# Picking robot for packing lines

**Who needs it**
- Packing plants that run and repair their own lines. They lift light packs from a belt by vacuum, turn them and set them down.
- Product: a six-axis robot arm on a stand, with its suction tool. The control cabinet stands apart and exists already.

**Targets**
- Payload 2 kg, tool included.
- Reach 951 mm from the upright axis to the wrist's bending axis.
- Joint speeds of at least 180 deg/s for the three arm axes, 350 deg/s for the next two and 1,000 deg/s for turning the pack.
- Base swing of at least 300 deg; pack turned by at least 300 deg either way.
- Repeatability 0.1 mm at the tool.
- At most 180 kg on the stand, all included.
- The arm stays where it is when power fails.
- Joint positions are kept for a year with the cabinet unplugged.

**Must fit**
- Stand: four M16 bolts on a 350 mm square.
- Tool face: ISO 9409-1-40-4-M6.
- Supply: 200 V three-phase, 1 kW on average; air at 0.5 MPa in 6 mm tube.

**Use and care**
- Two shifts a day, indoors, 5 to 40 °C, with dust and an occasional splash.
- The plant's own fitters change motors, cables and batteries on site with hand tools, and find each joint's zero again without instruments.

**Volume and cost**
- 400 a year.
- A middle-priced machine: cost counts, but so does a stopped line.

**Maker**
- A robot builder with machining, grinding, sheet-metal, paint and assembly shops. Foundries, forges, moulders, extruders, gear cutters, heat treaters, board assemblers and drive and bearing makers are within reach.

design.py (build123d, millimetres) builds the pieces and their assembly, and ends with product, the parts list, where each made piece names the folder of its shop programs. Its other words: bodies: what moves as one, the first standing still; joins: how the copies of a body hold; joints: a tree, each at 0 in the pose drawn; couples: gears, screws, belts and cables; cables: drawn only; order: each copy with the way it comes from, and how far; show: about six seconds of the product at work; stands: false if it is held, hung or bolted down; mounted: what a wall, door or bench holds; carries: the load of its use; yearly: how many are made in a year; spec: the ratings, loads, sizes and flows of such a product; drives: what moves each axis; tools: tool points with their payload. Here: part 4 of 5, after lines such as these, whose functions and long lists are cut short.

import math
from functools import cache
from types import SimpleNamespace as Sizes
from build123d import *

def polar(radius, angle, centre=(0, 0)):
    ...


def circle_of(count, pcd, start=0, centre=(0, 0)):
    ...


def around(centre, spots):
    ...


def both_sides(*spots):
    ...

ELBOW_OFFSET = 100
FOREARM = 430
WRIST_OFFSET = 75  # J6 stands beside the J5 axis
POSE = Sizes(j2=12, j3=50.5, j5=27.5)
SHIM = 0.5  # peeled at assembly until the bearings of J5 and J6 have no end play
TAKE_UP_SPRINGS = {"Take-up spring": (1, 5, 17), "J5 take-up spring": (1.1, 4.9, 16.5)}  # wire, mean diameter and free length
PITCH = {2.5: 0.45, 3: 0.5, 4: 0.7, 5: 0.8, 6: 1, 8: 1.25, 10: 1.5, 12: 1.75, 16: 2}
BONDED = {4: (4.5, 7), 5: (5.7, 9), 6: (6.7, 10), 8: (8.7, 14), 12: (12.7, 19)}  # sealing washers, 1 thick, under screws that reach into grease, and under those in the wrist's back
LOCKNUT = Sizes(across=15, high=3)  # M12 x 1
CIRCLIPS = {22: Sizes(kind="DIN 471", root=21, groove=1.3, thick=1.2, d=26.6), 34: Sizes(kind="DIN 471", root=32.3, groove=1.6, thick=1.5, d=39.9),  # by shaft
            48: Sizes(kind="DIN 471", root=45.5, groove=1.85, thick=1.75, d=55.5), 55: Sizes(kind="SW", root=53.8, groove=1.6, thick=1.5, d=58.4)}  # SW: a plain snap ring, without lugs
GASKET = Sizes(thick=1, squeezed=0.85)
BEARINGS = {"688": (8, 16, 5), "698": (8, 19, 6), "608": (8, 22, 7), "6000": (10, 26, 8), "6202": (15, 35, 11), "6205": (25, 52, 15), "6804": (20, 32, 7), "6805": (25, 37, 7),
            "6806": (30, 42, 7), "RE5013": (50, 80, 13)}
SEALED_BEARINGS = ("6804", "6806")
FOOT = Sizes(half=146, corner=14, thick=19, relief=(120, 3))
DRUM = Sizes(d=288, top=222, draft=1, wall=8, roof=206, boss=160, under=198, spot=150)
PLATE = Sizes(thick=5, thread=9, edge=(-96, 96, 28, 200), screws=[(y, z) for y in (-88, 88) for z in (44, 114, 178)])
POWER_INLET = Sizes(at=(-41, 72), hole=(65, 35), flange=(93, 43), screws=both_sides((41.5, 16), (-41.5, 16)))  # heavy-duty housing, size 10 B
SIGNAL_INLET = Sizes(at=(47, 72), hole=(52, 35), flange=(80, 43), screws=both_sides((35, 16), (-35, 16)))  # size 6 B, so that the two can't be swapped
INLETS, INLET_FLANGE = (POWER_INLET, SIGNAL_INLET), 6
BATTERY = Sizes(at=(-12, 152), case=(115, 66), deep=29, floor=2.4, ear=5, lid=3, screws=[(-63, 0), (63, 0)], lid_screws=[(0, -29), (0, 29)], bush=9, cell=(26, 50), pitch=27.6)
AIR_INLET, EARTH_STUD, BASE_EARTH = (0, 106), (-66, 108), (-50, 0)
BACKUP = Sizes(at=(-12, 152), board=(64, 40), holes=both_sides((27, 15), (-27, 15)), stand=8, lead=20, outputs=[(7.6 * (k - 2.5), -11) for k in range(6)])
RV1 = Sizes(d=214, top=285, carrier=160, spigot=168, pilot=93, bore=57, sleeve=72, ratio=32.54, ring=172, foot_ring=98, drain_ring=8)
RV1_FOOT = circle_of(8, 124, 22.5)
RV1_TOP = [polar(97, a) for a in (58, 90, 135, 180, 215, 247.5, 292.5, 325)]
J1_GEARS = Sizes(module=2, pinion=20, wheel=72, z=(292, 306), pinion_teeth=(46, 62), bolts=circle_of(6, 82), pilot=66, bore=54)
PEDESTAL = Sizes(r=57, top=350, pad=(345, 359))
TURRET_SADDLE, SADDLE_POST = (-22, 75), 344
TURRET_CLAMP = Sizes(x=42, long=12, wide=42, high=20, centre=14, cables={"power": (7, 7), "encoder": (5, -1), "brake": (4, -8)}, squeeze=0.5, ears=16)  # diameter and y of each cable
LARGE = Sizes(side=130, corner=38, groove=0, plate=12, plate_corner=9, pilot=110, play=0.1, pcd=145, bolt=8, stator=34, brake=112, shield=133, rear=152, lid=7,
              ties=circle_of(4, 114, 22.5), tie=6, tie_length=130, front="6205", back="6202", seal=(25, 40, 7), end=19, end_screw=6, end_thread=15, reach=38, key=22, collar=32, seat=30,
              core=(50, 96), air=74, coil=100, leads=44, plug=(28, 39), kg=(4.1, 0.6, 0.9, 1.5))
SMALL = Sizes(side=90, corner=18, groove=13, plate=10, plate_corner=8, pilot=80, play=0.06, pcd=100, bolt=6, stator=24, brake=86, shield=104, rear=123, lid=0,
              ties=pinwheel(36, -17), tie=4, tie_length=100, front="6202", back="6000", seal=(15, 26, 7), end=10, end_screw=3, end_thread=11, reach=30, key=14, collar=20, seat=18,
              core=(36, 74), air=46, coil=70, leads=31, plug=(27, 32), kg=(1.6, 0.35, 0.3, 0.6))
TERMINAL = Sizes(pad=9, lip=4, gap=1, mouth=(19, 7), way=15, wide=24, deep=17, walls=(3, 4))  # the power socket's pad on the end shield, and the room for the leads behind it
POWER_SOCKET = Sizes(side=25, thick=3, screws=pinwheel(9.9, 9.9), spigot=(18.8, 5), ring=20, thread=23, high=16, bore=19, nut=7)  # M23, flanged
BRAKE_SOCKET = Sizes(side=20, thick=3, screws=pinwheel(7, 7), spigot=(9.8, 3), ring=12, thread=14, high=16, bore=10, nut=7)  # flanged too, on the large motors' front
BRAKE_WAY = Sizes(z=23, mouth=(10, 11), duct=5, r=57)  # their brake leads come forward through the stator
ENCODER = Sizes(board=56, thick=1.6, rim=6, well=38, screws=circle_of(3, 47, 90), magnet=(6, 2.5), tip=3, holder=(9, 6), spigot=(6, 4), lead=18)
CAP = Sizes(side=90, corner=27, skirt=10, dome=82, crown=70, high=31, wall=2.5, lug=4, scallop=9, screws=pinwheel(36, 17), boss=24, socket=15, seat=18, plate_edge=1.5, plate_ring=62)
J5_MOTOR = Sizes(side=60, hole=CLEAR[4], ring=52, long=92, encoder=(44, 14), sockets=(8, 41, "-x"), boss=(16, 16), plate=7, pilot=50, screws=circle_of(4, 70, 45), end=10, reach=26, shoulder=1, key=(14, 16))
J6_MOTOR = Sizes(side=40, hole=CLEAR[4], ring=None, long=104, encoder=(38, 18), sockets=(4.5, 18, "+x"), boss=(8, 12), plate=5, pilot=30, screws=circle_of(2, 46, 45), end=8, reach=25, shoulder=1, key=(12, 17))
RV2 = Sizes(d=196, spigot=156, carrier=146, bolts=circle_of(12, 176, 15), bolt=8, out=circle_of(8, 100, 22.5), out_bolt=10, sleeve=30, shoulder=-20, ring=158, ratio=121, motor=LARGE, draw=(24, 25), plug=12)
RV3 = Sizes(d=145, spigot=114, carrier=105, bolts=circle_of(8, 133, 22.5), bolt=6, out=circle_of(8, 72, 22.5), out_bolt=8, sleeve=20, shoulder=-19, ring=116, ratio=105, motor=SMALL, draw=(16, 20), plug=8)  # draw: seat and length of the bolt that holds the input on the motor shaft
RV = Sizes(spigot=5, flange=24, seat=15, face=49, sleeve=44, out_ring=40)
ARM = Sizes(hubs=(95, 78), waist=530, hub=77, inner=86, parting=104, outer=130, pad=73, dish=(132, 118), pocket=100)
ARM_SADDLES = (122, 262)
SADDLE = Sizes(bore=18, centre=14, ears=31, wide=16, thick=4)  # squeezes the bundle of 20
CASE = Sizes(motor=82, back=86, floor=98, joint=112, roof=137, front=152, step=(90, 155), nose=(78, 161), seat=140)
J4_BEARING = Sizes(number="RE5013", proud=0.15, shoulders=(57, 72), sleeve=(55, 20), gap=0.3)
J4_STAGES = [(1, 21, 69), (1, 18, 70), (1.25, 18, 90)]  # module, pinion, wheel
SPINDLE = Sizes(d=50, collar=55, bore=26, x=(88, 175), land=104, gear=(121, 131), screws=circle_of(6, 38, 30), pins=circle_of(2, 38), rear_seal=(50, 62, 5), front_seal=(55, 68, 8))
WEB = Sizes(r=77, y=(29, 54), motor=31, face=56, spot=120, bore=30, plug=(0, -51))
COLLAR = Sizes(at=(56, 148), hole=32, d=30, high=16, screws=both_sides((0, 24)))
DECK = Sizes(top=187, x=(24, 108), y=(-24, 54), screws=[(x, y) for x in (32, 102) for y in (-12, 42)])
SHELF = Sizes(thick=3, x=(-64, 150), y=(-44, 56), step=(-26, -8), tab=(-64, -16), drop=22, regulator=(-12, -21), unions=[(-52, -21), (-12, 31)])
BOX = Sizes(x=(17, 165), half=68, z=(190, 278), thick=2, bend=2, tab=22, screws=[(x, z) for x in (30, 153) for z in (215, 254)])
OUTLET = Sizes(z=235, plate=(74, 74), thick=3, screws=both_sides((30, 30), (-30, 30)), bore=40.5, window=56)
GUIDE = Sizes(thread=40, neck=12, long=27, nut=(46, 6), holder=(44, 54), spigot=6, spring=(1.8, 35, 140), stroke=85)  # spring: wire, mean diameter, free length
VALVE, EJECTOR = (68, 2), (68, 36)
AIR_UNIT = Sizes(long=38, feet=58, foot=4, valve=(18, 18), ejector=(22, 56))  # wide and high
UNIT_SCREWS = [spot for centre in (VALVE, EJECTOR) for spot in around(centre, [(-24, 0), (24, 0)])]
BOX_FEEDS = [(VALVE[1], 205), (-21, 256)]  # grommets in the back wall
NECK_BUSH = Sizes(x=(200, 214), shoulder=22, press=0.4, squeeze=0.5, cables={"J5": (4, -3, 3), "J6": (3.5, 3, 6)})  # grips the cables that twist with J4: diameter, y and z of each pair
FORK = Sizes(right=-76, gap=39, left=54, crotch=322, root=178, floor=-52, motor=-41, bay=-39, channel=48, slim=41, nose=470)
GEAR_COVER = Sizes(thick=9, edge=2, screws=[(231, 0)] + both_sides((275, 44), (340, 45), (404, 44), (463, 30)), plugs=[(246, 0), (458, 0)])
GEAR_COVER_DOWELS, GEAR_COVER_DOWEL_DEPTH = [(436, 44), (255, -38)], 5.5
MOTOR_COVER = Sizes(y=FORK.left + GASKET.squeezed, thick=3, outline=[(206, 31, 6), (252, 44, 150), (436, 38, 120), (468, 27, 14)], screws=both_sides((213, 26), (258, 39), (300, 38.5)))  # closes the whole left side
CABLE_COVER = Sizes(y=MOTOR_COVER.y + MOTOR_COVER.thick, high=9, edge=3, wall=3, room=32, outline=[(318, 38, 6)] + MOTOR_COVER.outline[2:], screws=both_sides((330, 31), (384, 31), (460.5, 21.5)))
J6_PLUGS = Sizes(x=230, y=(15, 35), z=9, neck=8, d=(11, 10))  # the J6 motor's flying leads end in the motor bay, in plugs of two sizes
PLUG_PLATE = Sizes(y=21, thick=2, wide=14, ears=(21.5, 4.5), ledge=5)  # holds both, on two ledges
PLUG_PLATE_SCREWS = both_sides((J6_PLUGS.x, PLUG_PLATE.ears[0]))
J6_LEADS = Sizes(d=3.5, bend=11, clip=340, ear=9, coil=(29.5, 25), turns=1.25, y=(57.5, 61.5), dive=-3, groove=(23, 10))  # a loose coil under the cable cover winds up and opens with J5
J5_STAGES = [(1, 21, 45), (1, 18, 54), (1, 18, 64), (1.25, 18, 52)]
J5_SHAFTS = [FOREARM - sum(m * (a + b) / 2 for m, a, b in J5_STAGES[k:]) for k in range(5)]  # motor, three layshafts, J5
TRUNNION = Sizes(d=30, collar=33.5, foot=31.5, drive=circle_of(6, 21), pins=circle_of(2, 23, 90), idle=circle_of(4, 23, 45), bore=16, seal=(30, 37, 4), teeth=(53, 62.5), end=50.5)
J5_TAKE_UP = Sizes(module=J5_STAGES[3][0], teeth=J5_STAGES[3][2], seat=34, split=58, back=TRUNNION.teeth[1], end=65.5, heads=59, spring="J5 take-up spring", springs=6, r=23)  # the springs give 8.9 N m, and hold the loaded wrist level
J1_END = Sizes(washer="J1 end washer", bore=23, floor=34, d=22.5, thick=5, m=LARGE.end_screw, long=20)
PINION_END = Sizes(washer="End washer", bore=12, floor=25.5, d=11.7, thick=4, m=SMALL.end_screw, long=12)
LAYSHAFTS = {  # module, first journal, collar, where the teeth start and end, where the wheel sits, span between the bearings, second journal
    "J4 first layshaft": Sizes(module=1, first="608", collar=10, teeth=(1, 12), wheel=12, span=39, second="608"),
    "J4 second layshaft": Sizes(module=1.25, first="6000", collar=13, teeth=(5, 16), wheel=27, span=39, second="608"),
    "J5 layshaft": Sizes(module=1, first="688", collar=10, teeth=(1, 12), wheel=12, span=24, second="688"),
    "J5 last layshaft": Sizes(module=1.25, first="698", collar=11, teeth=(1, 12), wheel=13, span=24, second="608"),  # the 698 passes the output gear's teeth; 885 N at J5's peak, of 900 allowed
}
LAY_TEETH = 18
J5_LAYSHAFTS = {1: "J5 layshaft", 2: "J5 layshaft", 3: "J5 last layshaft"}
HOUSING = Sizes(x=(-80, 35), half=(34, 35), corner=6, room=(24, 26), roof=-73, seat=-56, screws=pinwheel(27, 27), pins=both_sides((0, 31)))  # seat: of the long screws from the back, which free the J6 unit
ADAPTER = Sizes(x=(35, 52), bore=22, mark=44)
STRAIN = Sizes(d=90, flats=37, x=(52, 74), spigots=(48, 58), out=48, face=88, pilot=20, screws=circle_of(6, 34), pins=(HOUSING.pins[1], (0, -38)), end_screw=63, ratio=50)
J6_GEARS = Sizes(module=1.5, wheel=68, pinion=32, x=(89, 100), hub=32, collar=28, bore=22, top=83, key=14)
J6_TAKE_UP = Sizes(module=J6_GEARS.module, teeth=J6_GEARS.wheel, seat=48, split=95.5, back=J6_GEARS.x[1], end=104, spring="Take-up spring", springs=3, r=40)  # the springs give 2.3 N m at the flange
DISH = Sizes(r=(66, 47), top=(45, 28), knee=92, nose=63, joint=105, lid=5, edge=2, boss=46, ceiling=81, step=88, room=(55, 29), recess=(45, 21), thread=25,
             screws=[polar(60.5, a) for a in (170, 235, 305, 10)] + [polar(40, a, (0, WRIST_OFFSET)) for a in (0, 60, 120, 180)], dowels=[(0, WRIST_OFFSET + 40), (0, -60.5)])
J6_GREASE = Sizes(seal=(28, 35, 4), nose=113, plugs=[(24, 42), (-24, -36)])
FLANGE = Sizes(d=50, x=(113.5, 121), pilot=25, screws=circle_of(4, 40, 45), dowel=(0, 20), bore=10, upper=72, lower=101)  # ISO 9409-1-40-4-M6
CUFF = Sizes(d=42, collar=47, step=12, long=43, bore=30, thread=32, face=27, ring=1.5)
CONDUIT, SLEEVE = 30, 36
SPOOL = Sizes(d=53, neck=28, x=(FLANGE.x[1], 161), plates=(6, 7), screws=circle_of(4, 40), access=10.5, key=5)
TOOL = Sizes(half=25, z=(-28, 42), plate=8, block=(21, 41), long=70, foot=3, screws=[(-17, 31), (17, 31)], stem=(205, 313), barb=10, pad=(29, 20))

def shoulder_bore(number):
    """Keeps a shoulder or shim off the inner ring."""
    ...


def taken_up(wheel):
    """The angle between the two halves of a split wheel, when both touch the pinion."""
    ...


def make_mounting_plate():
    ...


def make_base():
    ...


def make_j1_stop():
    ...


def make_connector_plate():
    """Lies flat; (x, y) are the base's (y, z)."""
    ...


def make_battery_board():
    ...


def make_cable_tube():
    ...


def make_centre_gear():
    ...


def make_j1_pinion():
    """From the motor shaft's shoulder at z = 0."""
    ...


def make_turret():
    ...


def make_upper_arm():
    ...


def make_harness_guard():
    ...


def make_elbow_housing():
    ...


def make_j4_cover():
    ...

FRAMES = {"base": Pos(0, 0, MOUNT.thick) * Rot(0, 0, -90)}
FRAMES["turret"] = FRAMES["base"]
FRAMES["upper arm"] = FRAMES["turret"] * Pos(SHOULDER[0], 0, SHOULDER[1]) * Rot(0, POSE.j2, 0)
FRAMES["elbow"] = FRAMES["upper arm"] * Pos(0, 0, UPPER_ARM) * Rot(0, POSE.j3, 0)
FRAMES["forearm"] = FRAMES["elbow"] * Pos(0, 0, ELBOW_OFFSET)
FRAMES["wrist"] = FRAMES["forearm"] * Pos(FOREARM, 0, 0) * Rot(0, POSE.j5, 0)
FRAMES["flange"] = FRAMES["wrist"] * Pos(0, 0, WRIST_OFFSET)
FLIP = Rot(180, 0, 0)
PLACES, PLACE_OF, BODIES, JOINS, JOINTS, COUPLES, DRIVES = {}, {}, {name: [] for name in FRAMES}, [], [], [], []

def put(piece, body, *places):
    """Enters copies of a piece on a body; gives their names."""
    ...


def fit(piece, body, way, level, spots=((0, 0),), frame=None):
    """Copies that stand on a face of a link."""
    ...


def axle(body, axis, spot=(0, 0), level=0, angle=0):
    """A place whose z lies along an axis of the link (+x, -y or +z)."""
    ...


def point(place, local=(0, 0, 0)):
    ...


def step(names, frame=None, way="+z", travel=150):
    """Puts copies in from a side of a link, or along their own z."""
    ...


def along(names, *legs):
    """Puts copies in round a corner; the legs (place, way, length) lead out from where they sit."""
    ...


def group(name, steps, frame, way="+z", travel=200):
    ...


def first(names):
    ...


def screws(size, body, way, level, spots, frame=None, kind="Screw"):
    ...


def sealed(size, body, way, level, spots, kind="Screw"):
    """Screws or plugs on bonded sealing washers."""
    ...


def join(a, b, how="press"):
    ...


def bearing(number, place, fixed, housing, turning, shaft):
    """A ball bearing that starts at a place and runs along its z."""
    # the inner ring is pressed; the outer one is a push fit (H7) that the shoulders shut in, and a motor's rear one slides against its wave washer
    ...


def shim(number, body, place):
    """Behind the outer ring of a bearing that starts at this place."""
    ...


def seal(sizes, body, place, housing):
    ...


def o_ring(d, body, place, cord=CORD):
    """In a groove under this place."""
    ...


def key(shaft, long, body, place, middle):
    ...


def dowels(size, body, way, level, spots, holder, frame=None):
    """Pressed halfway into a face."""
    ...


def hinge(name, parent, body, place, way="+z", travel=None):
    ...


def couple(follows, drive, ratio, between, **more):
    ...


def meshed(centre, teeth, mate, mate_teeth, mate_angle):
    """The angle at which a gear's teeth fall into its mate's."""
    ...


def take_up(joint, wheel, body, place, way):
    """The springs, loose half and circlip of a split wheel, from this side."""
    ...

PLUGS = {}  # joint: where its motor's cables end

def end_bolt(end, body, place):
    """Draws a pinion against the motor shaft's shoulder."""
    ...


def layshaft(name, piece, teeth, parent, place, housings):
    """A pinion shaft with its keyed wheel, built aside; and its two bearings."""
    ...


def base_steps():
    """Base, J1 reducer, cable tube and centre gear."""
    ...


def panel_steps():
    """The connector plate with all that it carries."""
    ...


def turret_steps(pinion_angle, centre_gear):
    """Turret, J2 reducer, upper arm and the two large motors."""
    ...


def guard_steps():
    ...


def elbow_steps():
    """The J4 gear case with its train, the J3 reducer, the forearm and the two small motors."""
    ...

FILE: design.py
def forearm_steps():
    """The wrist between the cheeks, the J5 train and motor, and the covers."""
    F, forearm, cover = FRAMES["forearm"], put("Forearm", "forearm"), put("J5 gear cover", "forearm")
    at = lambda x, y, angle=0: axle("forearm", "y", (x, 0), y, angle)
    gear, trunnion = put("J5 output gear", "wrist", axle("wrist", "y")), put("Hollow trunnion", "wrist", axle("wrist", "y") * FLIP)
    # both trunnions have their bearings pressed on before they go into the cheeks
    output = [first(gear), step(bearing("6806", at(FOREARM, FORK.floor + BEARINGS["6806"][2]), "forearm", forearm, "wrist", gear), way="-z", travel=40),
              dowels("4x10", "wrist", "+y", -TRUNNION.foot, TRUNNION.pins, gear)]
    idle = [first(trunnion), step(bearing("6806", at(FOREARM, FORK.channel), "forearm", forearm, "wrist", trunnion), travel=40)]
    trains, angle, mate, mate_joint = [], taken_up(J5_TAKE_UP) / 2 - POSE.j5, gear, "J5"
    for k in (3, 2, 1):
        name, spot, flipped = f"J5 layshaft {k}", (J5_SHAFTS[k], 0), k == 2
        angle = meshed(spot, LAY_TEETH, (J5_SHAFTS[k + 1], 0), J5_STAGES[k][2], angle)
        place = at(spot[0], FORK.right, angle) * FLIP if flipped else at(spot[0], FORK.floor, angle)
        steps, shaft, wheel = layshaft(name, J5_LAYSHAFTS[k], J5_STAGES[k - 1][2], "forearm", place, (cover, forearm) if flipped else (forearm, cover))
        hinge(name, "forearm", name, at(spot[0], FORK.floor), "-z")
        couple(name, mate_joint, -J5_STAGES[k][2] / LAY_TEETH, shaft + mate)
        trains.insert(0 if flipped else len(trains), group(name, steps, F, "-y", 60))
        mate, mate_joint = wheel, name
    angle = meshed((J5_SHAFTS[0], 0), J5_STAGES[0][1], (J5_SHAFTS[1], 0), J5_STAGES[0][2], angle)
    place, spin = at(J5_SHAFTS[0], FORK.motor) * FLIP, at(J5_SHAFTS[0], FORK.motor, angle) * FLIP
    motor = put("J5 motor", "forearm", place) + put("J5 motor shaft", "J5 rotor", spin)
    pinion = put("Motor pinion", "J5 rotor", spin * Pos(0, 0, -J5_MOTOR.shoulder) * FLIP)
    hinge("J5 rotor", "forearm", "J5 rotor", place)
    couple("J5 rotor", mate_joint, -J5_STAGES[0][2] / J5_STAGES[0][1], pinion + mate)
    DRIVES.append(("J5", motor))
    drive = [first(motor), key(J5_MOTOR.end, J5_MOTOR.key[0], "J5 rotor", spin, -J5_MOTOR.key[1]), step(pinion), *end_bolt(PINION_END, "J5 rotor", PLACE_OF[pinion[0]]), step(o_ring(J5_MOTOR.ring, "forearm", place * FLIP))]
    outer, plug_seat = FORK.right - GEAR_COVER.thick, PLUG_PLATE.y + PLUG_PLATE.thick
    plugs = [first(put("Plug plate", "forearm", at(J6_PLUGS.x, plug_seat))),
             *(step(fit(name, "forearm", "+y", plug_seat, [(J6_PLUGS.x, side * J6_PLUGS.z)]), travel=30) for name, side in (("In-line plug", 1), ("In-line signal plug", -1))),
             step(fit("Thin nut M8x1", "forearm", "-y", PLUG_PLATE.y, both_sides((J6_PLUGS.x, J6_PLUGS.z))), travel=30)]
    return [first(forearm), step(join(put("Neck bush", "forearm", axle("forearm", "x")), forearm), way="-z"), step(seal(TRUNNION.seal, "forearm", at(FOREARM, FORK.floor + 8 + TRUNNION.seal[2]), forearm)),
            shim("6806", "forearm", at(FOREARM, FORK.channel - BEARINGS["6806"][2]) * FLIP), *group("wrist", wrist_steps(), "wrist", "+x"),
            *group("J5 output gear", output, F, "-y"), screws("M4x35", "wrist", "-y", -J5_TAKE_UP.heads, TRUNNION.drive),
            *take_up("J5", J5_TAKE_UP, "wrist", PLACE_OF[gear[0]], "+z"), *group("hollow trunnion", idle, F, "+y"), screws("M3x25", "wrist", "+y", TRUNNION.end, TRUNNION.idle),
            step(join(fit("Sleeve grommet", "wrist", "+y", TRUNNION.end), trunnion)),
            *group("J5 motor", drive, place), screws("M4x14", "forearm", "+z", J5_MOTOR.plate, J5_MOTOR.screws, place) | {"travel": 130}, *(one for train in trains for one in train),
            dowels("4x10", "forearm", "-y", FORK.right, GEAR_COVER_DOWELS, forearm), step(cover, way="-y"), screws("M4x14", "forearm", "-y", outer + 4, GEAR_COVER.screws), *sealed("M6x6", "forearm", "-y", outer + 2, GEAR_COVER.plugs, "Button screw"),
            *group("plug plate", plugs, F, "+y", 80), screws("M4x10", "forearm", "+y", plug_seat, PLUG_PLATE_SCREWS),
            step(fit("Lead clip", "forearm", "+y", FORK.channel, [(J6_LEADS.clip, 0)])), screws("M3x6", "forearm", "+y", FORK.channel + 1.5, [(J6_LEADS.clip, J6_LEADS.ear)], kind="Button screw"),
            step(put("Cover gasket", "forearm", at(0, FORK.left + GASKET.thick)), way="-z"), step(put("Motor cover", "forearm", at(0, CABLE_COVER.y)), way="-z"),
            screws("M3x10", "forearm", "+y", CABLE_COVER.y, MOTOR_COVER.screws, kind="Button screw"),
            step(put("Cable cover", "forearm"), way="+y"), screws("M3x12", "forearm", "+y", CABLE_COVER.y + CABLE_COVER.high - 6, CABLE_COVER.screws)]


def wrist_steps():
    """J6 motor, strain-wave reducer, offset gear pair and hollow flange."""
    W, axis, out = FRAMES["wrist"], axle("wrist", "x"), axle("flange", "x")
    case, lid, flange = put("J6 gear case", "wrist"), put("J6 gear lid", "wrist"), put("Tool flange", "flange", out)
    spin = axis * Rot(0, 0, meshed((0, 0), J6_GEARS.wheel, (0, WRIST_OFFSET), J6_GEARS.pinion, 0) - taken_up(J6_TAKE_UP) / 2)
    housing, adapter = put("Wrist housing", "wrist"), put("Motor adapter", "wrist")
    place = axis * Pos(0, 0, ADAPTER.x[0]) * FLIP
    motor = put("J6 motor", "wrist", place) + put("J6 motor shaft", "J6 rotor", place)
    cup, generator = put("J6 reducer output", "J6 wheel", spin), put("J6 reducer wave generator", "J6 rotor", axis)
    wheel, pinion = put("J6 wheel", "J6 wheel", spin), join(put("J6 pinion", "flange", out), flange)
    hinge("J6 wheel", "wrist", "J6 wheel", axis * Pos(0, 0, STRAIN.x[1]))
    hinge("J6 rotor", "wrist", "J6 rotor", place, "-z")
    couple("J6 wheel", "J6", -J6_GEARS.pinion / J6_GEARS.wheel, wheel + pinion)
    couple("J6 rotor", "J6 wheel", -STRAIN.ratio, generator + cup, unit=True)
    DRIVES.append(("J6", motor))
    drive = [first(motor), key(J6_MOTOR.end, J6_MOTOR.key[0], "J6 rotor", place, -J6_MOTOR.key[1]), step(adapter, way="+x"),
             screws("M4x12", "wrist", "+z", J6_MOTOR.plate, J6_MOTOR.screws, place) | {"travel": 130},
             dowels("4x10", "wrist", "-x", ADAPTER.x[0], HOUSING.pins, adapter)]
    reducer = put("J6 reducer case", "wrist", axis)
    clocked = [first(reducer + cup + generator), dowels("4x10", "wrist", "-x", STRAIN.x[0], STRAIN.pins[:1], reducer), dowels("4x10", "wrist", "+x", STRAIN.x[1], STRAIN.pins[1:], reducer)]
    pinned = [first(flange), step(join(put("Dowel 6x12", "flange", out * Pos(*FLANGE.dowel, FLANGE.x[1] - 6.5)), flange), travel=30)]
    spindle = [first(lid), step(seal(J6_GREASE.seal, "wrist", out * Pos(0, 0, J6_GREASE.nose) * FLIP, lid), way="-z"), *sealed("M6x6", "wrist", "+x", DISH.joint + DISH.lid, J6_GREASE.plugs, "Button screw"),
               step(bearing("6805", out * Pos(0, 0, FLANGE.lower), "wrist", lid, "flange", flange), way="-z"), *group("tool flange", pinned, out, travel=150),
               key(J6_GEARS.bore, J6_GEARS.key, "flange", out, (J6_GEARS.top + FLANGE.lower) / 2), step(pinion, way="-z"),
               step(put("Circlip", "flange", out * Pos(0, 0, J6_GEARS.top)), way="-z", travel=20), step(bearing("6804", out * Pos(0, 0, FLANGE.upper), "wrist", case, "flange", flange), way="-z")]
    unit = [*drive, *group("J6 reducer", clocked, W, "+x"), screws("M3x10", "J6 rotor", "+z", STRAIN.end_screw, [(0, 0)], axis),
            step(case, way="+x"), screws("M4x35", "wrist", "+x", DISH.ceiling, HOUSING.screws),
            step(wheel), screws("M4x20", "J6 wheel", "+z", J6_TAKE_UP.back, STRAIN.screws, spin), *take_up("J6", J6_TAKE_UP, "J6 wheel", spin, "+z"),
            step(join(fit("Dowel 4x10", "wrist", "+x", DISH.joint - 5.5, DISH.dowels), case)), shim("6804", "wrist", out * Pos(0, 0, FLANGE.upper)), *group("J6 spindle", spindle, W, "+x"),
            screws("M3x8", "wrist", "+x", DISH.joint + DISH.lid - 3, DISH.screws), step(fit("Conduit swivel", "wrist", "-x", DISH.nose, [(0, WRIST_OFFSET)])),
            step(fit("Cuff ring", "wrist", "-x", CUFF.face, [(0, WRIST_OFFSET)])), step(fit("Conduit cuff", "wrist", "-x", CUFF.face - CUFF.ring, [(0, WRIST_OFFSET)]))]
    return [first(housing), *group("J6 unit", unit, W, "+x"), *sealed("M4x100", "wrist", "-x", HOUSING.seat, HOUSING.screws)]


GUIDE_SEAT = BOX.x[1] + OUTLET.thick + CUFF.ring


def box_steps():
    """The air shelf and the valve box."""
    floor, shelf, front = BOX.z[0] + BOX.thick, DECK.top + SHELF.thick, BOX.x[1]
    outlet = axle("elbow", "x", (0, OUTLET.z), front)
    on_conduit = lambda name, x: put(name, "elbow", axle("elbow", "x", (0, OUTLET.z), x))
    plate = [first(put("Conduit plate", "elbow", outlet)), step(on_conduit("Guide ring", front + OUTLET.thick)), step(on_conduit("Conduit guide", GUIDE_SEAT)), step(put("Cuff nut", "elbow", outlet * FLIP))]
    fittings = [first(put("Air shelf", "elbow")), step(fit("Air regulator", "elbow", "+z", shelf, [SHELF.regulator])), step(fit("Air union", "elbow", "+z", shelf, SHELF.unions)),
                step(fit("Locknut", "elbow", "-z", DECK.top, [SHELF.regulator] + SHELF.unions))]
    tray, tabs = put("Box tray", "elbow"), BOX.half - 2 * BOX.thick
    nuts = [along(join(fit("Clinch nut", "elbow", *face), tray), (FRAMES["elbow"], face[0], 15), (FRAMES["elbow"], "+z", 100)) for face in (("-y", tabs, BOX.screws), ("+y", -tabs, BOX.screws), ("-x", front - BOX.thick, around((0, OUTLET.z), OUTLET.screws)))]
    return [*group("air shelf", fittings, "elbow"), *group("tray", [first(tray), *nuts, step(fit("Grommet", "elbow", "-x", BOX.x[0], BOX_FEEDS), travel=15)], "elbow"), screws("M5x14", "elbow", "+z", floor, DECK.screws),
            step(fit("Solenoid valve", "elbow", "+z", floor, [VALVE])), step(fit("Vacuum ejector", "elbow", "+z", floor, [EJECTOR])), screws("M4x16", "elbow", "+z", floor + AIR_UNIT.foot, UNIT_SCREWS),
            *group("conduit plate", plate, outlet, travel=60), screws("M4x8", "elbow", "+z", OUTLET.thick, OUTLET.screws, outlet, "Button screw"), step(on_conduit("Conduit stop", GUIDE_SEAT + GUIDE.long)),
            along(on_conduit("Conduit spring", GUIDE.holder[1]), (outlet, "-z", 3), (FRAMES["elbow"], "+z", 100)),
            along(on_conduit("Spring holder", GUIDE.holder[0]), (outlet, "-z", GUIDE.spigot + 2), (FRAMES["elbow"], "+z", 100)), step(put("Box lid", "elbow")),
            screws("M4x6", "elbow", "+y", BOX.half, BOX.screws, kind="Button screw"), screws("M4x6", "elbow", "-y", -BOX.half, BOX.screws, kind="Button screw")]


def tool_steps():
    """The suction tool; the screws that hold its plate go in through the spool's waist."""
    out = axle("flange", "x")
    (top, bottom), (upper, lower) = SPOOL.x, SPOOL.plates
    foot = bottom + TOOL.plate + TOOL.long

    def through_waist(size, way, level, spots):
        return [along(fit("Screw " + size, "flange", way, level, [spot], out), (out, way, 15), (out, (*spot, 0), 40)) for spot in spots]

    spool = [first(put("Tool plate", "flange", out * Pos(0, 0, bottom))), step(put("Tool spool", "flange", out), way="-z"), *through_waist("M5x14", "-z", bottom - lower, SPOOL.screws),
             step(put("Tool block", "flange", out * Pos(0, 0, bottom + TOOL.plate))), screws("M5x16", "flange", "-z", bottom, TOOL.screws, out)]
    stem = [first(put("Tool foot", "flange", out * Pos(0, 0, foot))), step(put("Pad stem", "flange", out * Pos(0, 0, foot) * FLIP)), step(put("Thin nut M8x1", "flange", out * Pos(0, 0, foot + TOOL.foot))),
            step(put("Suction pad", "flange", out * Pos(0, 0, TOOL.stem[1]) * FLIP), way="-z")]
    return [*group("tool", spool, out, travel=30), screws("M6x12", "flange", "+z", top + upper, FLANGE.screws, out) | {"travel": 140},
            *group("stem", stem, out, (0, -1, 0), 70), screws("M4x10", "flange", "+z", foot + TOOL.foot, TOOL.screws, out)]


ORDER, J1_PINION_ANGLE, CENTRE_GEAR = base_steps()
ORDER += turret_steps(J1_PINION_ANGLE, CENTRE_GEAR) + elbow_steps() + guard_steps() + box_steps() + tool_steps() + panel_steps()


# ================================================================ cables and tubes
# The cabinet (left out) holds the six amplifiers, the brake relays and the stop button, which opens their contactor.
#   200 V three-phase, 20 A peak (J1, J2), 12 A (J3, J4), 4 A (J5, J6): amplifier > power inlet > each motor's power cable > its socket > winding
#     power inlet: the 6 phases of J1 and J2 on its 40 A poles; the 12 other phases and 12 brake cores on 24 of its 28 poles of 16 A
#   90 V DC, 1.3 A: brake relay > power inlet > the brake cable and socket of J1 and J2, or two more cores of the power cable of the others > brake coil
#   5 V DC, 1 A, and RS-485: cabinet > signal inlet > each encoder cable > its socket > encoder board
#     signal inlet: 24 encoder cores, 4 of the valve cable and 2 of the low-battery alarm on its 50 poles
#   6 V, four C cells, 0.3 mA: battery case > battery board (fuse, diode, 4 V regulator, divider) > its six outputs > the battery pair of each encoder cable > encoder board, whose two micropower latches count the turns
#     the pairs leave their cables' jackets inside the base and pass no inlet, so the count is kept with the cabinet unplugged
#   24 V DC, 0.2 A: cabinet output and input > signal inlet > valve cable > vacuum switch and solenoid valve
#   air, 0.5 MPa: union on the connector plate > regulator > valve > ejector > conduit > hollow J6 > suction pad
#   earth: power inlet > one wire to a stud on the connector plate, and one to a stud on bare metal in the base; a core of each power cable > its metal socket > motor > link
CABLES = []


def via(body, *corners, bend=24):
    """Corners of a cable's way on a link, with the largest radius that they take."""
    return [(body, Vector(point(FRAMES[body], corner)), bend) for corner in corners]


def out_of(body, place, *corners, bend=24):
    return [(body, Vector(point(place, corner)), bend) for corner in corners]


def cable(d, way, finish="black rubber"):
    """Straight runs between the corners, joined by arcs."""
    legs = [b[1] - a[1] for a, b in zip(way, way[1:])]
    heads = [leg.normalized() for leg in legs]
    tans = [0] + [math.tan(math.radians(a.get_angle(b)) / 2) for a, b in zip(heads, heads[1:])] + [0]
    room = [0.98 * leg.length / max(a + b, 0.001) for leg, a, b in zip(legs, tans, tans[1:])]
    through = [(*way[0][:2], heads[0])]
    for k, ((body, corner, bend), a, b) in enumerate(zip(way[1:], heads, heads[1:])):
        radius, tan = min(bend, room[k], room[k + 1]), tans[k + 1]
        middle = [(body, corner + (b - a).normalized() * radius * (math.hypot(1, tan) - 1), (a + b).normalized())] if tan > 0.3 else []
        through += [(body, corner - a * radius * tan, a), *middle, (body, corner + b * radius * tan, b)] if tan > 0.02 else [(body, corner, a)]
    through.append((*way[-1][:2], heads[-1]))
    CABLES.append({"d": d, "finish": finish, "through": [[body, [round(v, 2) for v in spot], [round(v, 4) for v in head]] for body, spot, head in through]})


def beside(way, offset):
    """A cable's own way in a bundle that starts upward."""
    offset, heads = Vector(point(Rot(0, 0, -90), offset)), [(b[1] - a[1]).normalized() for a, b in zip(way, way[1:])]
    own = []
    for (body, corner, bend), a, b in zip(way, heads[:1] + heads, heads + heads[-1:]):
        mitre = offset - a * (offset.dot(a + b) / a.dot(a + b))
        own.append((body, corner + mitre, bend))
        offset = mitre - b * mitre.dot(b)
    return own


def inlet_pin(inlet, pin):
    return around(INLETS[inlet].at, [(7 * (pin - 2.5), 5 - 10 * (pin % 2))])[0]


def from_inlet(inlet, pin, lane):
    """From the back of a base connector up into the cable tube, where the cables twist with J1."""
    (y, z), x = inlet_pin(inlet, pin), -FOOT.half - PLATE.thick + 14
    return via("base", (x, y, z), (x + 40, y, z), (*lane, z), bend=40)


def to_plug(joint, which, straight):
    return out_of(PLUGS[joint].body, PLUGS[joint].ends[which], (straight, 0, 0), (0, 0, 0))


def in_collar(y):
    return via("elbow", (COLLAR.at[0], y, COLLAR.at[1]), bend=110)


ON_TURRET, ON_ARM = SADDLE_POST + SADDLE.centre, ARM.outer + SADDLE.centre  # the harness runs straight through each saddle
LOWER_LOOP = via("turret", (TURRET_SADDLE[0], 146, ON_TURRET), (100, 160, 325), (205, 200, 365), (200, 198, 495), bend=110) + via("upper arm", (0, ON_ARM, 90), bend=40)
UPPER_LOOP = via("upper arm", (0, ON_ARM, 290), bend=40) + via("upper arm", (0, 204, 335), (40, 208, 430), bend=110) + in_collar(170)
HARNESS = (via("base", (0, 0, 170)) + via("turret", (0, 0, 394), (TURRET_SADDLE[0], 56, ON_TURRET), bend=32) + LOWER_LOOP
           + via("upper arm", (0, ON_ARM, 140), (0, 119, 160), (0, 119, 222), (0, ON_ARM, 244), bend=21) + UPPER_LOOP + in_collar(WEB.y[1]))
LANES = dict(zip(("J3 power", "J5 power", "J3 encoder", "J5 encoder", "air", "J6 power", "J4 power", "J6 encoder", "J4 encoder"), circle_of(9, 14))) | {"valve": (0, 0)}


def up_the_arm(name, inlet, pin, clear=0):
    """Through the elbow's collar, and on to this y beside the J4 motor."""
    way = beside(HARNESS, (*LANES[name], 0))
    x, _, z = point(FRAMES["elbow"].inverse(), tuple(way[-1][1]))
    start = from_inlet(inlet, pin, LANES[name]) if inlet is not None else via("base", (-FOOT.half - PLATE.thick + 12, *AIR_INLET), (*LANES[name], AIR_INLET[1]), bend=40)
    return start + way + via("elbow", (x, clear, z))


def to_turret_motor(joint, kind, inlet, pin, straight, turn, *corners):
    """Up the tube beside the harness, through the turret's clamp as far as its turn, and on to the plug."""
    side, (d, y), z = -1 if joint == "J1" else 1, TURRET_CLAMP.cables[kind], PEDESTAL.top + TURRET_CLAMP.centre
    lane = (15 * side, y)
    cable(d, from_inlet(inlet, pin, lane) + via("base", (*lane, 170)) + via("turret", (*lane, z), bend=21) + via("turret", (turn, y, z), *corners) + to_plug(joint, kind, straight))


to_turret_motor("J1", "power", 0, 0, 35, -113)
to_turret_motor("J1", "encoder", 1, 0, 52, -72)
to_turret_motor("J1", "brake", 0, -1, 22, -92)
to_turret_motor("J2", "power", 0, 1, 22, 96, (104, -52, 337))
to_turret_motor("J2", "encoder", 1, 1, 44, 60, (84, -14, 380))
to_turret_motor("J2", "brake", 0, 6, 14, 76, (116, -40, 358))
cable(6, up_the_arm("J3 power", 0, 2, 12) + via("elbow", (56, 14, 62), (-86, 12, 62)) + to_plug("J3", "power", 50))
cable(5, up_the_arm("J3 encoder", 1, 2, -18) + via("elbow", (50, -18, 58), (-72, -18, 58)) + to_plug("J3", "encoder", 34))
cable(6, up_the_arm("J4 power", 0, 3, 12) + to_plug("J4", "power", 26))
cable(5, up_the_arm("J4 encoder", 1, 3, -1) + to_plug("J4", "encoder", 18))


def through_j4(name, side):
    """In a loop into the hollow spindle, where the cables twist with J4, and through the bush in the forearm's neck."""
    _, y, z = NECK_BUSH.cables[name]
    return via("elbow", (16 - y, y - 6, 146 + z * side), (16 - y, y, ELBOW_OFFSET + z * side), (CASE.motor, y, ELBOW_OFFSET + z * side)) + via("forearm", (NECK_BUSH.x[1], y, z * side))


def round_j5(side):
    """From the clip, in a spiral round the J5 axis, and down the hollow trunnion to the J6 motor."""
    (outer, inner), y, z, corners = J6_LEADS.coil, J6_LEADS.y[side > 0], side * J6_LEADS.d / 2, round(8 * J6_LEADS.turns)
    coil = [polar((outer + (inner - outer) * k / corners) / math.cos(math.pi / 8), 247.5 + 45 * k, (FOREARM, 0)) for k in range(corners + 1)]
    curl = [(FOREARM + x, J6_LEADS.bend + 1) for x in (inner, inner - 15)]
    outlet = J6_MOTOR.side / 2 + J6_MOTOR.sockets[0] / 2
    return (via("forearm", *((J6_LEADS.clip + x, FORK.channel + J6_LEADS.d / 2, z) for x in (-14, 14)), (385, y, -17), *((u, y, v) for u, v in coil + curl), bend=40)
            + via("wrist", (J6_LEADS.dive, y, z), (J6_LEADS.dive, outlet, z), (ADAPTER.x[0] - J6_MOTOR.sockets[1] - J6_MOTOR.boss[1] / 2, outlet, z), bend=J6_LEADS.bend))


J5_PLUG = J5_SHAFTS[0] - J5_MOTOR.side / 2 - J5_MOTOR.sockets[0]
for inlet, (name, side) in enumerate((("power", 1), ("encoder", -1))):
    (d, y, z), (_, lane, _) = NECK_BUSH.cables.values()
    cable(d, up_the_arm("J5 " + name, inlet, 4, -10) + through_j4("J5", side) + via("forearm", (J5_PLUG, y, z * side)))
    bend_in, plug_in, plug_out, bend_out = ((J6_PLUGS.x, level, J6_PLUGS.z * side) for level in (lane, *J6_PLUGS.y, 47))
    cable(J6_LEADS.d, up_the_arm("J6 " + name, inlet, 5, -4) + through_j4("J6", side) + via("forearm", bend_in, plug_in, bend=13))
    cable(J6_LEADS.d, via("forearm", plug_out, bend_out, (266, 47, 27 * side), (288, 50, 27 * side), bend=13) + round_j5(side))

SHELF_TOP, (SWITCH_FEED, AIR_FEED) = DECK.top + SHELF.thick, BOX_FEEDS
PORTS, VALVE_SIDE, EJECTOR_SIDE = BOX.z[0] + BOX.thick + 11, AIR_UNIT.valve[0] / 2, EJECTOR[1] - AIR_UNIT.ejector[0] / 2
cable(4, up_the_arm("valve", 1, 2.5, 6) + via("elbow", (-44, 8, 166), (-44, *SWITCH_FEED), (VALVE[0] - AIR_UNIT.long / 2, *SWITCH_FEED)))
cable(3, via("elbow", (EJECTOR[0] - 10, EJECTOR_SIDE, PORTS), (VALVE[0] - 10, VALVE[1] + VALVE_SIDE, PORTS)))
cable(6, up_the_arm("air", None, 0, 12) + via("elbow", (12, 12, 148), (*SHELF.unions[1], 148), (*SHELF.unions[1], SHELF_TOP - 12)), "black plastic")
cable(6, via("elbow", (*SHELF.unions[1], SHELF_TOP + 22), (*SHELF.unions[1], 242), (*SHELF.regulator, 242), (*SHELF.regulator, SHELF_TOP + 22), bend=26), "black plastic")
cable(6, via("elbow", (*SHELF.regulator, SHELF_TOP - 8), (*SHELF.regulator, 156), (*SHELF.unions[0], 156), (*SHELF.unions[0], SHELF_TOP - 12)), "black plastic")
cable(6, via("elbow", (*SHELF.unions[0], SHELF_TOP + 22), (*SHELF.unions[0], AIR_FEED[1]), (40, *AIR_FEED), (VALVE[0], -44, 246), (VALVE[0], -44, PORTS), (VALVE[0], VALVE[1] - VALVE_SIDE, PORTS), bend=36), "black plastic")
cable(6, via("elbow", (VALVE[0] + 8, VALVE[1] + VALVE_SIDE, PORTS), (EJECTOR[0] + 8, EJECTOR_SIDE, PORTS)), "black plastic")

# the vacuum tube in its corrugated conduit, and the two sleeves round the harness
MOUTH = GUIDE_SEAT + CUFF.long
ARCH = via("elbow", (GUIDE.holder[0], 0, OUTLET.z), (MOUTH + 14, 0, OUTLET.z), (318, 30, 248), bend=110) + via("wrist", (-70, 0, WRIST_OFFSET), (CUFF.face - CUFF.long + 20, 0, WRIST_OFFSET), bend=150)
cable(CONDUIT, ARCH, "#343332 plastic")
ROLLING_LOOP = via("elbow", (EJECTOR[0] + AIR_UNIT.long / 2, EJECTOR[1], 222), (130, EJECTOR[1], 222), (130, 31, 264), (24, 31, 264), (24, 0, OUTLET.z), bend=20)  # it follows the conduit's stroke
cable(6, ROLLING_LOOP + ARCH + via("flange", (TOOL.stem[0] + TOOL.barb, 0, 0)), "clear")
cable(SLEEVE, via("turret", (TURRET_SADDLE[0], TURRET_SADDLE[1] + SADDLE.wide / 2, ON_TURRET)) + LOWER_LOOP + via("upper arm", (0, ON_ARM, ARM_SADDLES[0] - SADDLE.wide / 2)), "#b4b2b8 paint")
cable(SLEEVE, via("upper arm", (0, ON_ARM, ARM_SADDLES[1] + SADDLE.wide / 2)) + UPPER_LOOP + in_collar(WEB.y[1] + COLLAR.high), "#b4b2b8 paint")

# inside each motor: winding, brake coil and encoder
for plug in PLUGS.values():
    m = plug.motor
    middle, socket, board = (m.shield + m.rear) / 2, m.rear + m.lid + GASKET.squeezed + CAP.socket, m.rear + ENCODER.rim + ENCODER.thick
    rear = (POWER_SOCKET.spigot[1] - TERMINAL.pad - m.side / 2, m.leads, middle)  # the back of the socket, the radius of the leads' way, and the socket's level
    front = (BRAKE_SOCKET.spigot[1] - m.side / 2, BRAKE_WAY.r, BRAKE_WAY.z)
    phases = [(1.8, x, 0.8, rear, m.core[1] + 8, colour) for x, colour in ((-2, "red"), (0, "white"), (2, "black"))]
    brakes = [(1.2, x, 0, front, m.brake, "blue") if m is LARGE else (1.2, x, -1.2, rear, m.shield, "blue") for x in (-0.8, 0.8)]
    for d, x, shift, (back, r, level), end, colour in phases + brakes:
        cable(d, out_of(plug.body, plug.place, (x, back, level + shift), (x, shift - r, level + shift), (x, shift - r, end), bend=6), colour + " plastic")
    cable(2, out_of(plug.body, plug.place, (0, 8 - CAP.side / 2, socket), (0, -ENCODER.lead, socket), (0, -ENCODER.lead, board), bend=7), "grey plastic")

# behind the connector plate: cells, battery board and earth
INSIDE = -FOOT.half + BACKUP.stand
cable(2, via("base", (-FOOT.half - PLATE.thick, *BACKUP.at), (INSIDE, *BACKUP.at)), "red plastic")
for pin, output in enumerate(around(BACKUP.at, BACKUP.outputs)):  # each encoder cable's battery pair
    y, z = inlet_pin(1, pin)
    cable(2, via("base", (INSIDE + ENCODER.thick, *output), (INSIDE + 16, *output), (INSIDE + 10, y, 96), (INSIDE + 10, y, z), bend=10), "red plastic")
cable(2, via("base", (INSIDE + ENCODER.thick, BACKUP.at[0] + BACKUP.lead, BACKUP.at[1]), (INSIDE + 26, BACKUP.at[0] + BACKUP.lead, BACKUP.at[1]), (INSIDE + 26, SIGNAL_INLET.at[0], SIGNAL_INLET.at[1] + 11), (INSIDE + 1, SIGNAL_INLET.at[0], SIGNAL_INLET.at[1] + 11), bend=12), "red plastic")
EARTH_PIN, LUG = around(POWER_INLET.at, [(22, 12)])[0], 2.25 - FOOT.half
cable(3, via("base", (INSIDE + 1, *EARTH_PIN), (INSIDE + 24, *EARTH_PIN), (INSIDE + 24, EARTH_PIN[0], EARTH_STUD[1]), (LUG, EARTH_PIN[0] - 8, EARTH_STUD[1]), (LUG, EARTH_STUD[0] + 16, EARTH_STUD[1]), bend=12), "green plastic")
BOND_PIN, BOND_WIRE = around(POWER_INLET.at, [(28, 12)])[0], BASE_EARTH[0] - 26
cable(3, via("base", (INSIDE + 1, *BOND_PIN), (BOND_WIRE, *BOND_PIN), (BOND_WIRE, BASE_EARTH[1], 150), (BOND_WIRE, BASE_EARTH[1], DRUM.under - 2.25), (BASE_EARTH[0] - 16, BASE_EARTH[1], DRUM.under - 2.25), bend=10), "green plastic")


# ================================================================ what each piece is
YELLOW, BLACK, RED, GREY = "#f2d410 paint", "#1c1b1a paint", "#d8323c", "#3c3c3e paint"
IRON, BAR, GEAR, SHEET = "cast iron", "aluminium 6061-T6", "case-hardening steel 16MnCr5", "steel DC01"
CAST = "aluminium A356"
MADE = {
    "Mounting plate": ("mild steel S235", BLACK), "Base": (IRON, YELLOW), "J1 stop": ("mild steel S235", "blackened steel"), "Connector plate": ("mild steel S235", BLACK), "Battery board": ("FR4", "green plastic"),
    "Cable tube": ("steel C45", "blackened steel"), "Centre gear": (GEAR, "steel"), "J1 pinion": (GEAR, "steel"), "Turret": (IRON, YELLOW),
    "Upper arm": (CAST, YELLOW), "Harness guard": (SHEET, YELLOW), "Elbow housing": (CAST, YELLOW), "J4 gear cover": (CAST, YELLOW),
    "Bearing retainer": ("mild steel S235", "blackened steel"), "J4 spindle": (GEAR, "steel"), "Motor pinion": (GEAR, "steel"),
    **{name: (GEAR, "steel") for name in LAYSHAFTS}, **{f"Wheel {teeth}": (GEAR, "steel") for _, _, teeth in J4_STAGES[:2] + J5_STAGES[:3]},
    "Air shelf": (SHEET, YELLOW), "Box tray": (SHEET, YELLOW), "Box lid": (SHEET, YELLOW), "Conduit plate": (SHEET, YELLOW),
    "Forearm": (CAST, YELLOW), "J5 gear cover": (BAR, YELLOW), "Motor cover": ("aluminium 5052-H32", YELLOW), "Cable cover": (BAR, YELLOW),
    "J5 output gear": (GEAR, "steel"), "Hollow trunnion": ("steel C45", "blackened steel"), "Wrist housing": (CAST, YELLOW), "Motor adapter": (BAR, BLACK),
    "J6 gear case": (CAST, GREY), "J6 gear lid": (BAR, GREY), "J6 wheel": (GEAR, "steel"), "J6 pinion": (GEAR, "steel"), "Tool flange": ("stainless steel 303", "stainless steel"),
    "Tool spool": (BAR, "aluminium"), "Tool plate": (BAR, "aluminium"), "Tool block": (BAR, "aluminium"), "Tool foot": ("stainless steel 304", "stainless steel"),
    **{f"{size} {piece}": kind for size in ("Large", "Small") for piece, kind in (("motor flange", (BAR, BLACK)), ("end shield", (BAR, BLACK)), ("motor shaft", ("alloy steel 42CrMo4", "steel")))},
    "Cap plate": (BAR, RED + " paint"), "Encoder board": ("FR4", "green plastic"), "Encoder cap": ("PBT-GF30", RED + " plastic"), "Magnet holder": ("brass C360", "brass"),
    **{f"J{axis} take-up gear": (GEAR, "steel") for axis in (4, 5, 6)}, "Cover gasket": ("rubber NBR", "black rubber"), "Cap gasket": ("rubber NBR", "black rubber"),
    **{end.washer: ("steel C45", "blackened steel") for end in (J1_END, PINION_END)}, "Plug plate": (SHEET, "zinc steel"),
}


def bought(name, finish, material, grams=None, *threads):
    return {"bought": name, "finish": finish, "material": material, **({"grams": grams} if grams else {}), **({"threads": [t for some in threads for t in some]} if threads else {})}


def threads(d, start, end, spots=((0, 0),), pitch=None, male=False):
    return [{"male": male, "d": d, "pitch": pitch or PITCH[d], "from": [*spot, start], "to": [*spot, end]} for spot in spots]


J1_UNIT, J6_UNIT = "hollow cycloidal reducer RV-50C class, 32.54:1, 490 N m", "strain wave reducer unit, size 17, 50:1, with crossed-roller bearing"
DARK, STEEL = "blackened steel", "alloy steel 42CrMo4"

BOUGHT = {
    "J1 reducer carrier": bought(J1_UNIT, "steel", STEEL, 6900, threads(10, DRUM.top, DRUM.top + 20, RV1_FOOT)),
    "J1 reducer case": bought(J1_UNIT, "#1e1c1a paint", STEEL, 6800, threads(8, RV1.top, RV1.top - 20, RV1_TOP)),
    "J1 reducer input": bought(J1_UNIT, "steel", STEEL, 900, threads(5, J1_GEARS.z[0], J1_GEARS.z[0] - 10, J1_GEARS.bolts)),
    "J6 reducer case": bought(J6_UNIT, "#161616 paint", STEEL, 380), "J6 reducer wave generator": bought(J6_UNIT, "steel", STEEL, 70),
    "J6 reducer output": bought(J6_UNIT, "steel", STEEL, 230, threads(4, STRAIN.face, STRAIN.face - 10, STRAIN.screws)),
    "Encoder magnet": {"bought": "MAGNET 6x2.5"},  # magnetised across its diameter
    "Clinch nut": {"bought": "CLINCH M4"}, "Thin nut M8x1": {"bought": "ISO4035 M8x1"},
    "Locknut": bought("locknut M12 x 1, 15 across flats", "chrome", "brass C360", 2, threads(12, 0, LOCKNUT.high, pitch=1)),
    **{"Circlip" if shaft == J6_GEARS.bore else f"Circlip {shaft}": bought(f"retaining ring {size.kind} {shaft} x {size.thick}", DARK, "spring steel") | {"flexible": True} for shaft, size in CIRCLIPS.items()},
    "Take-up spring": bought("compression spring DIN 2098 {} x {} x {} free, 9.6 N/mm, 10.5 solid, drawn as fitted".format(*TAKE_UP_SPRINGS["Take-up spring"]), "steel", "spring steel", 1),
    "J5 take-up spring": bought("compression spring EN 15800 {} x {} x {} free, 16.9 N/mm, 10.5 solid, drawn as fitted".format(*TAKE_UP_SPRINGS["J5 take-up spring"]), "steel", "spring steel", 1),
    **{f"Bearing {J4_BEARING.number} {ring} ring": bought("crossed roller bearing RE5013 UU CC0 50x80x13, sealed and preloaded, C 16.7 kN, C0 20.9 kN", "steel", "bearing steel 100Cr6", grams) for ring, grams in (("inner", 100), ("outer", 170))},
    "Seal sleeve": bought("hardened and ground inner ring IR {}x{}x{}, for a lip seal".format(SPINDLE.d, *J4_BEARING.sleeve), "steel", "bearing steel 100Cr6"),
    "Earth lug": bought("crimp ring terminal M5, toothed, 2.5 mm2", "zinc steel", "copper", 1),
    "Warning plate": bought("self-adhesive aluminium plate 40 x 16 x 0.5, printed: PROP FOREARM FIRST, BRAKE LEAVES WITH MOTOR", "#e8791e paint", "aluminium 5052-H32", 1),
    **{name: bought(f"keyed in-line plug and socket with an M8 x 1 panel neck, {d} across, 6 poles, {rating}", colour + " plastic", "PBT-GF30", 5, threads(J6_PLUGS.neck, 0, J6_PLUGS.y[0] - PLUG_PLATE.y - PLUG_PLATE.thick, pitch=1, male=True))
       for name, d, rating, colour in zip(("In-line plug", "In-line signal plug"), J6_PLUGS.d, ("250 V 4 A", "30 V 2 A"), ("black", "grey"))},
    "Neck bush": bought("slit strain-relief bush for a 26 bore, for two cables of 4 and two of 3.5 mm", "black rubber", "rubber NBR"),
    "Turret clamp": bought("two-part cable clamp with a rubber lining, for cables of 7, 5 and 4 mm", "black plastic", "PA6-GF30", 11),
    "Lead clip": bought("cable clip for two leads of 3.5 mm", "black plastic", "PA6"),
    **{f"Sealing washer M{m}": bought(f"bonded sealing washer {inner} x {outer} x 1, steel with a nitrile lip", "zinc steel", "steel DC01") for m, (inner, outer) in BONDED.items()},
    **{f"Shim {n}": bought(f"peelable shim {shoulder_bore(n)} x {BEARINGS[n][1]} x {SHIM}", "stainless steel", "stainless steel 304") for n in ("6806", "6804")},
    **{f"Wave washer {m.back}": bought(f"bearing preload wave washer for a {BEARINGS[m.back][1]} seat, drawn as fitted", DARK, "spring steel", 1) for m in (LARGE, SMALL)},
    **{name: bought(f"keyed flange socket M{s.thread} x 1, {s.side} square, {rating}, IP67", BLACK, "zinc", grams, threads(s.thread, s.high, s.nut - 1, pitch=1, male=True))
       for name, s, rating, grams in (("Power socket", POWER_SOCKET, "5 poles and earth, 630 V 28 A", 35), ("Brake socket", BRAKE_SOCKET, "2 poles and earth, 250 V 4 A", 15))},
    "Brake plug": bought("keyed right-angle brake plug, 2 poles and earth, 250 V 4 A", BLACK, "zinc", 45, threads(BRAKE_SOCKET.thread, BRAKE_SOCKET.nut, BRAKE_SOCKET.high + 0.5, pitch=1)),
    "Encoder socket": bought("keyed round panel socket, 6 poles, 30 V 2 A, M12 x 1, IP67", BLACK, "zinc", 12, threads(12, 0, -8, pitch=1, male=True), threads(14, 14, 4, pitch=1, male=True)),
    "Encoder plug": bought("keyed right-angle signal plug, 6 poles, 30 V 2 A", BLACK, "zinc", 30, threads(14, 5, 14.5, pitch=1)),
    "Harness saddle": bought("two-part cable clamp with a rubber lining, 18 bore, for bundles of 18 to 21 mm", "black plastic", "PA6-GF30", 16),
    "Harness collar": bought("two-part bulkhead cable clamp with a rubber lining, 18 bore, for bundles of 18 to 21 mm", "black plastic", "PA6-GF30", 16),
    **{f"J{axis} buffer": bought("rubber buffer bush 28 x 18 x 22, 90 Shore A", "black rubber", "rubber NBR") for axis in (2, 3)},
    "Buffer sleeve": bought("steel spacer 18 x 12.5 x 10", DARK, "steel C45"),
    "Power inlet": bought("keyed heavy-duty modular bulkhead connector, size 10 B, 6 poles of 40 A, 28 of 16 A and earth, 500 V, with strain relief", "grey paint", "aluminium A380", 210),
    "Cable inlet": bought("keyed heavy-duty modular bulkhead connector for signals, size 6 B, 50 poles, 50 V 4 A, with strain relief", "grey paint", "aluminium A380", 140),
    "Battery case": bought("battery case for four C cells, with leads and two brass inserts", "black plastic", "ABS V0", 60, threads(3, BATTERY.deep, BATTERY.deep - 9, BATTERY.lid_screws)),
    "Battery lid": bought("lid of the battery case", "black plastic", "ABS V0", 25),
    "Cell": bought("alkaline cell C (LR14) 1.5 V", "#b87333 paint", "steel DC01", 68),
    "Board spacer": bought("hexagon spacer M3 x 8, male and female", "brass", "brass C360", 2, threads(3, 0, -PLATE.thick, male=True), threads(3, BACKUP.stand, BACKUP.stand - 6)),
    "Air union": bought("push-in bulkhead union for 6 mm tube, M12 x 1", "chrome", "brass C360", 22, threads(12, 0, -12, pitch=1, male=True)),
    "Air regulator": bought("miniature in-line air regulator, preset to 0.5 MPa, M12 x 1", RED + " plastic", "PA6-GF30", 40, threads(12, 0, -8, pitch=1, male=True)),
    "Grommet": bought("rubber grommet 7 x 12", "black rubber", "rubber EPDM", 1),
    "Sleeve grommet": bought("slit strain-relief grommet 6.5 x 16", "black rubber", "rubber EPDM"),
    "Solenoid valve": bought("3/2 solenoid valve 24 V 1 W", "grey plastic", "aluminium A380", 35), "Vacuum ejector": bought("vacuum ejector with silencer and 24 V vacuum switch", "white plastic", "PBT-GF30", 90),
    "Conduit cuff": bought("straight fitting for 30 mm corrugated conduit, M32 x 1.5", "#3a3836 plastic", "PA6", 35, threads(CUFF.thread, 0, -10, pitch=1.5, male=True)),
    "Cuff ring": bought("flat sealing ring for M32 fittings", "#c8d0d4 plastic", "HDPE"),
    "Conduit guide": bought("slide-through fitting for 30 mm corrugated conduit, M40 x 1.5", "#3a3836 plastic", "PA6", 28, threads(GUIDE.thread, 0, -GUIDE.neck, pitch=1.5, male=True)),
    "Guide ring": bought("flat sealing ring for M40 fittings", "#c8d0d4 plastic", "HDPE"),
    "Conduit stop": bought("split stop ring for 30 mm corrugated conduit", "#3a3836 plastic", "PA6"), "Spring holder": bought("split spring holder for 30 mm corrugated conduit", "#3a3836 plastic", "PA6"),
    "Conduit spring": bought("compression spring {} x {} x {} free, 0.42 N/mm, 14.4 solid, for a stroke of {}, drawn as fitted".format(*GUIDE.spring, GUIDE.stroke), "steel", "spring steel", 18),
    "Cuff nut": bought("locknut M40 x 1.5", "black plastic", "PA6", 6, threads(GUIDE.thread, 0, GUIDE.nut[1], pitch=1.5)),
    "Conduit swivel": bought("swivel adapter M25 x 1.5 to M32 x 1.5", "#141414 paint", BAR, 70, threads(DISH.thread, 0, -6.5, pitch=1.5, male=True), threads(CUFF.thread, DISH.nose - CUFF.face, DISH.nose - CUFF.face - 11, pitch=1.5)),
    "Pad stem": bought("vacuum pad holder, M8 x 1, 110 long", "stainless steel", "stainless steel 303", 28, threads(8, 0, -TOOL.foot - 6, pitch=1, male=True),
                       threads(6, SPOOL.x[1] + TOOL.plate + TOOL.long - TOOL.stem[1], SPOOL.x[1] + TOOL.plate + TOOL.long - TOOL.stem[1] - 5, male=True)),
    "Suction pad": bought("bellows suction pad 25 with M6 insert", "#e6e6e0 plastic", "silicone", 4, threads(6, 0, -6)),
}
for joint, rv, name, grams in (("J2", RV2, "cycloidal reducer RV-40E class, 121:1, 412 N m", (3000, 6000, 300)), ("J3", RV3, "cycloidal reducer RV-20E class, 105:1, 167 N m", (1600, 2950, 150))):
    BOUGHT |= {f"{joint} reducer case": bought(name, "#1e1c1a paint", STEEL, grams[0]), f"{joint} reducer input": bought(name, "steel", STEEL, grams[2]),
               f"{joint} reducer carrier": bought(name, DARK, STEEL, grams[1], threads(rv.out_bolt, RV.face, RV.face - 20, rv.out))}
for size, m, rating, holds in (("Large", LARGE, "200 V 1200 W, 5 N m at stall, 15 at peak, 4500 rpm at most", 8), ("Small", SMALL, "200 V 750 W, 2 N m at stall, 6 at peak, 5000 rpm at most", 2.5)):
    stator, brake = f"frameless servo motor stator {m.side}, {rating}", f"spring-applied holding brake {m.side}, {holds} N m, 90 V 20 W"
    BOUGHT |= {f"{size} stator": bought(stator, BLACK, "electrical steel M270-35A", 1000 * m.kg[0]), f"{size} stator winding": bought(stator, "copper", "copper", 1000 * m.kg[1]),
               f"{size} magnet rotor": bought(f"frameless servo motor rotor {m.side}, 8 poles", "steel", "electrical steel M270-35A", 1000 * m.kg[2]),
               f"{size} brake": bought(brake, "#121212 paint", "mild steel S235", 900 * m.kg[3]), f"{size} brake disc": bought(brake, "steel", "steel C45", 100 * m.kg[3]),
               f"{size} power plug": bought(f"keyed right-angle power plug M23, {m.plug[0]} across, 5 poles and earth, 630 V 28 A", BLACK, "zinc", 3 * m.plug[0], threads(POWER_SOCKET.thread, POWER_SOCKET.nut, POWER_SOCKET.high + 0.5, pitch=1))}
for joint, m, name, grams in (("J5", J5_MOTOR, "AC servo motor 60, 200 V 200 W, 0.64 N m, 6000 rpm at most, with oil seal, brake and absolute encoder", (1250, 55)),
                                   ("J6", J6_MOTOR, "AC servo motor 40, 200 V 150 W, 0.48 N m, 6000 rpm at most, with oil seal, brake and absolute encoder", (640, 38))):
    BOUGHT |= {f"{joint} motor": bought(name, BLACK, "aluminium A380", grams[0]), f"{joint} motor shaft": bought(name, "steel", STEEL, grams[1], threads(3, -m.reach, 9 - m.reach))}


def standard(name):
    """Screws, bearings, seals, keys and dowels, by their names."""
    kind, size = name.rsplit(" ", 1)
    if name.startswith("Bearing"):
        number = name.split()[1]
        d, outer, wide = BEARINGS[number]
        grams = round(0.0023 * (outer**2 - d**2) * wide)
        return bought(f"ball bearing {number}-2RS {d}x{outer}x{wide}", "steel", "bearing steel 100Cr6", grams) if number in SEALED_BEARINGS else {"bought": "BEARING " + number}
    if kind == "Lip seal":
        return {"bought": f"rotary shaft lip seal DIN 3760 A {size}", "finish": "black rubber", "material": "rubber NBR"}
    if kind == "Key":
        return {"bought": "parallel key DIN 6885 A {0}x{0}x{1}".format(*size.split("x")), "finish": "steel", "material": "steel C45"}
    code = {"Screw": "ISO4762", "Foot bolt": "ISO4762", "Earth screw": "ISO4762", "Button screw": "ISO7380", "Dowel": "ISO2338", "O-ring": "ORING"}[kind]
    return {"bought": f"{code} {size}", **({"finish": DARK} if kind == "Screw" else {"finish": "zinc steel"} if kind == "Foot bolt" or name.startswith("Button screw M4") else {})}


def copies(name, piece):
    return [place * piece for place in PLACES[name]]


if __name__ == "__main__":
    assembly = Compound(children=[
        *copies("Mounting plate", make_mounting_plate()),  # Mounting plate
        *copies("Base", make_base()),  # Base
        *copies("J1 stop", make_j1_stop()),  # J1 stop
        *copies("Connector plate", make_connector_plate()),  # Connector plate
        *copies("Battery board", make_battery_board()),  # Battery board
        *copies("Cable tube", make_cable_tube()),  # Cable tube
        *copies("Centre gear", make_centre_gear()),  # Centre gear
        *copies("J1 pinion", make_j1_pinion()),  # J1 pinion
        *copies("Turret", make_turret()),  # Turret
        *copies("Upper arm", make_upper_arm()),  # Upper arm
        *copies("Harness guard", make_harness_guard()),  # Harness guard
        *copies("Elbow housing", make_elbow_housing()),  # Elbow housing
        *copies("J4 gear cover", make_j4_cover()),  # J4 gear cover
